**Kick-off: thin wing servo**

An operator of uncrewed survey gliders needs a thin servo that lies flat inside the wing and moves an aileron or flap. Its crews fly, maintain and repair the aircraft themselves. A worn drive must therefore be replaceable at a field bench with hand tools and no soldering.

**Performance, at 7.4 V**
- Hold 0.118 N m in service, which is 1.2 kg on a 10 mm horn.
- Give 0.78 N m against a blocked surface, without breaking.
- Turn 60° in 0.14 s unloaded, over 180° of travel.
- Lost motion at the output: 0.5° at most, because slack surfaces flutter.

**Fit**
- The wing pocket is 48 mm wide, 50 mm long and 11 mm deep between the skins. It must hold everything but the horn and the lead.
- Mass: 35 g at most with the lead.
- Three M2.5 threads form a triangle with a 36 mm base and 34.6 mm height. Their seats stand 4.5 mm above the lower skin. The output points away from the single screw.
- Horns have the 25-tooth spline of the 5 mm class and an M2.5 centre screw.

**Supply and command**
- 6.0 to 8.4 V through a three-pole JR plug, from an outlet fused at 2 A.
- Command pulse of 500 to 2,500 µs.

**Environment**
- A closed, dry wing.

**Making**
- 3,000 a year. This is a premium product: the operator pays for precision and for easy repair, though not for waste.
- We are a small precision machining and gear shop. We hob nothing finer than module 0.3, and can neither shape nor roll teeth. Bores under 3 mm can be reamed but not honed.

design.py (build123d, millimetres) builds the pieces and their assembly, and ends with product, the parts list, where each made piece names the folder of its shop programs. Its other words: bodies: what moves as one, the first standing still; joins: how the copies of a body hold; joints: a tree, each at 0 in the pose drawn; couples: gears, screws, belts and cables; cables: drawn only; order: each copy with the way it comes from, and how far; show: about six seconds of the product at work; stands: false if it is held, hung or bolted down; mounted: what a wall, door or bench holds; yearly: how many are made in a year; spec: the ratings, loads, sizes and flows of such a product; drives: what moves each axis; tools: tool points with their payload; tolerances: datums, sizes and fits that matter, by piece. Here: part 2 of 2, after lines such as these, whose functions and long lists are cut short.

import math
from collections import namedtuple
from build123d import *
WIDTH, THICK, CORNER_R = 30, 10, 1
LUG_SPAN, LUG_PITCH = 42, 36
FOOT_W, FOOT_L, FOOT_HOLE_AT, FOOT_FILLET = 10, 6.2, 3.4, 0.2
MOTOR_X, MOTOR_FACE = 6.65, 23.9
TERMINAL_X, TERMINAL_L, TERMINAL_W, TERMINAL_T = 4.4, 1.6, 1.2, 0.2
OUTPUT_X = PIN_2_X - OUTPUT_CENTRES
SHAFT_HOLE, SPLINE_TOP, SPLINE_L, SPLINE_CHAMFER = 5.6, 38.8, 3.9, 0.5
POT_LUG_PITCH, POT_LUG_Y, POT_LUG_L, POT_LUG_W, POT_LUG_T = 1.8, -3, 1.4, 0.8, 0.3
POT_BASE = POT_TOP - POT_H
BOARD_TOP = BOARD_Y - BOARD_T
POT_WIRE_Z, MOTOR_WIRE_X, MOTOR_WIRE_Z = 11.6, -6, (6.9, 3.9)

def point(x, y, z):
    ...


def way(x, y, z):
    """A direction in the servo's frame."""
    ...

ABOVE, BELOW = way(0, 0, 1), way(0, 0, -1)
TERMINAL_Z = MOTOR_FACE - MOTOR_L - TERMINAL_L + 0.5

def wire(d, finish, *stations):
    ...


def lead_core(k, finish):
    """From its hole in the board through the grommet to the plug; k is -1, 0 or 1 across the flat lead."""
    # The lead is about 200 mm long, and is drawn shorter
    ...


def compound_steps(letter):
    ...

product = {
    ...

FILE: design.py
    # Rails: VBAT, 6.0 to 8.4 V and 1.6 A stalled, from the receiver through the plug and the red and the brown core of the lead (J1);
    #        the board's copper bears 3 A; +3V3, 20 mA, from the regulator U2, for the controller U1 and the potentiometer.
    # Motor: H-bridge Q1 to Q4, by the red and the black AWG 26 wire from J2. It can brake, and no state of its three lines shorts the supply.
    #        U1 holds the current in the shunt R5 to 1.6 A, so that a higher supply puts no more torque on the gears.
    # Potentiometer: +3V3, wiper and ground by three AWG 30 wires from J3; the wiper goes to U1's ADC.
    # U1 is programmed at TP1 with the bottom case off; its program (position loop, dead time, current limit, stall cut-back) is left out
    # Command pulse: the orange core, to U1. There is no holding brake and no stop button: taking the supply away stops the drive.
    "cables": [
        *[lead_core(k, f"{colour} plastic") for k, colour in ((-1, "orange"), (0, "red"), (1, "brown"))],
        wire(0.8, "red plastic", ((MOTOR_X + TERMINAL_X, -0.1, TERMINAL_Z), (0, -1, 0)), ((MOTOR_X + 0.5, -3.4, TERMINAL_Z - 0.3), (-1, 0, 0)),
             ((MOTOR_WIRE_X + 4.5, -3.4, TERMINAL_Z - 0.3), (-1, 0, 0)), ((MOTOR_WIRE_X, BOARD_TOP, MOTOR_WIRE_Z[1]), (0, 1, 0))),
        wire(0.8, "black plastic", ((MOTOR_X - TERMINAL_X, -0.1, TERMINAL_Z), (-0.5, -1, 0)), ((MOTOR_WIRE_X + 3.5, -2.2, TERMINAL_Z + 2), (-1, 0, 0.7)),
             ((MOTOR_WIRE_X, BOARD_TOP, MOTOR_WIRE_Z[0]), (-0.2, 1, 0.1))),
        *[wire(0.6, f"{colour} plastic", ((OUTPUT_X + k * POT_LUG_PITCH, POT_LUG_Y, POT_BASE - POT_LUG_L), (0, 0, -1)),
               ((OUTPUT_X + k * POT_LUG_PITCH, POT_LUG_Y, POT_WIRE_Z + 3.5), (0, 0, -1)), ((OUTPUT_X + k * POT_LUG_PITCH, BOARD_TOP, POT_WIRE_Z), (0, 1, 0)))
          for k, colour in ((-1, "black"), (0, "yellow"), (1, "red"))],
    ],
    "order": [  # the servo is built upside down, in its top case
        {"put": ["Top case-1"]},
        {"put": ["Upper bearing outer ring-1", "Upper bearing inner ring-1"], "from": BELOW, "travel": 10},
        {"put": ["First gear pin-1", "Second gear pin-1"], "from": BELOW, "travel": 10},
        {"put": ["Output shaft-1"], "from": BELOW, "travel": 18},
        *[step for k in "DCBA" for step in (compound_steps(k), {"put": [f"@gear {k}"], "from": BELOW, "travel": 12})],
        {"group": "motor", "steps": [
            {"put": ["Motor can-1", "Motor end cap-1", "Motor magnet-1", "Motor magnet-2", "Motor terminal-1", "Motor terminal-2", "Motor rotor-1"]},
            {"put": ["Motor pinion-1"], "from": ABOVE, "travel": 4}]},
        {"group": "middle", "steps": [
            {"put": ["Middle case-1"]},
            {"put": ["Lower bearing outer ring-1", "Lower bearing inner ring-1"], "from": ABOVE, "travel": 8},
            {"put": ["@motor"], "from": BELOW, "travel": 14},
            {"put": ["Motor screw-1"], "from": ABOVE, "travel": 10}]},
        {"put": ["@middle"], "from": BELOW, "travel": 12},
        {"put": ["Potentiometer-1", "Potentiometer shaft-1"], "from": BELOW, "travel": 24},  # centred; its blade is pushed into the slot in plain view
        {"put": ["Potentiometer screw-1"], "from": BELOW, "travel": 22},
        {"put": ["Control board-1"], "from": BELOW, "travel": 18},  # it comes with the lead; the other five wires are soldered once it is screwed on
        {"put": ["Board screw-1"], "from": way(0, -1, 0), "travel": 10},
        {"put": ["Grommet-1"], "from": way(-1, 0, 0), "travel": 6},  # slid up the lead
        {"group": "bottom", "steps": [{"put": ["Bottom case-1"]}, {"put": ["Insulating film-1", "Insulating film-2"], "from": ABOVE, "travel": 18}]},
        {"put": ["@bottom"], "from": BELOW, "travel": 20},
        {"put": [f"Case screw-{k}" for k in (1, 2, 3, 4)], "from": ABOVE, "travel": 27},
        {"put": ["Plug housing-1", "Plug contact-1", "Plug contact-2", "Plug contact-3"], "from": way(0, -1, 0), "travel": 20},
    ],
    "show": [{"move": {"output": 90}, "seconds": 1.2}, {"move": {"output": -90}, "seconds": 2}, {"move": {"output": 30}, "seconds": 1.2},
             {"move": {"output": -30}, "seconds": 0.9}, {"move": {"output": 0}, "seconds": 0.7}],
    "stands": False,
    "mounted": ["Top case-1", "Bottom case-1"],
    "spec": {"grams": 29.1, "size": [SPLINE_TOP + FOOT_L, THICK, LUG_SPAN], "volts": 7.4,
             "loads": [{"joint": "output", "newton_metres": 0.78},
                       {"on": "Output shaft-1", "newtons": 78, "way": way(0, 1, 0), "at": point(OUTPUT_X, 0, SPLINE_TOP - SPLINE_L / 2)}]},  # stalled, on the horn
}
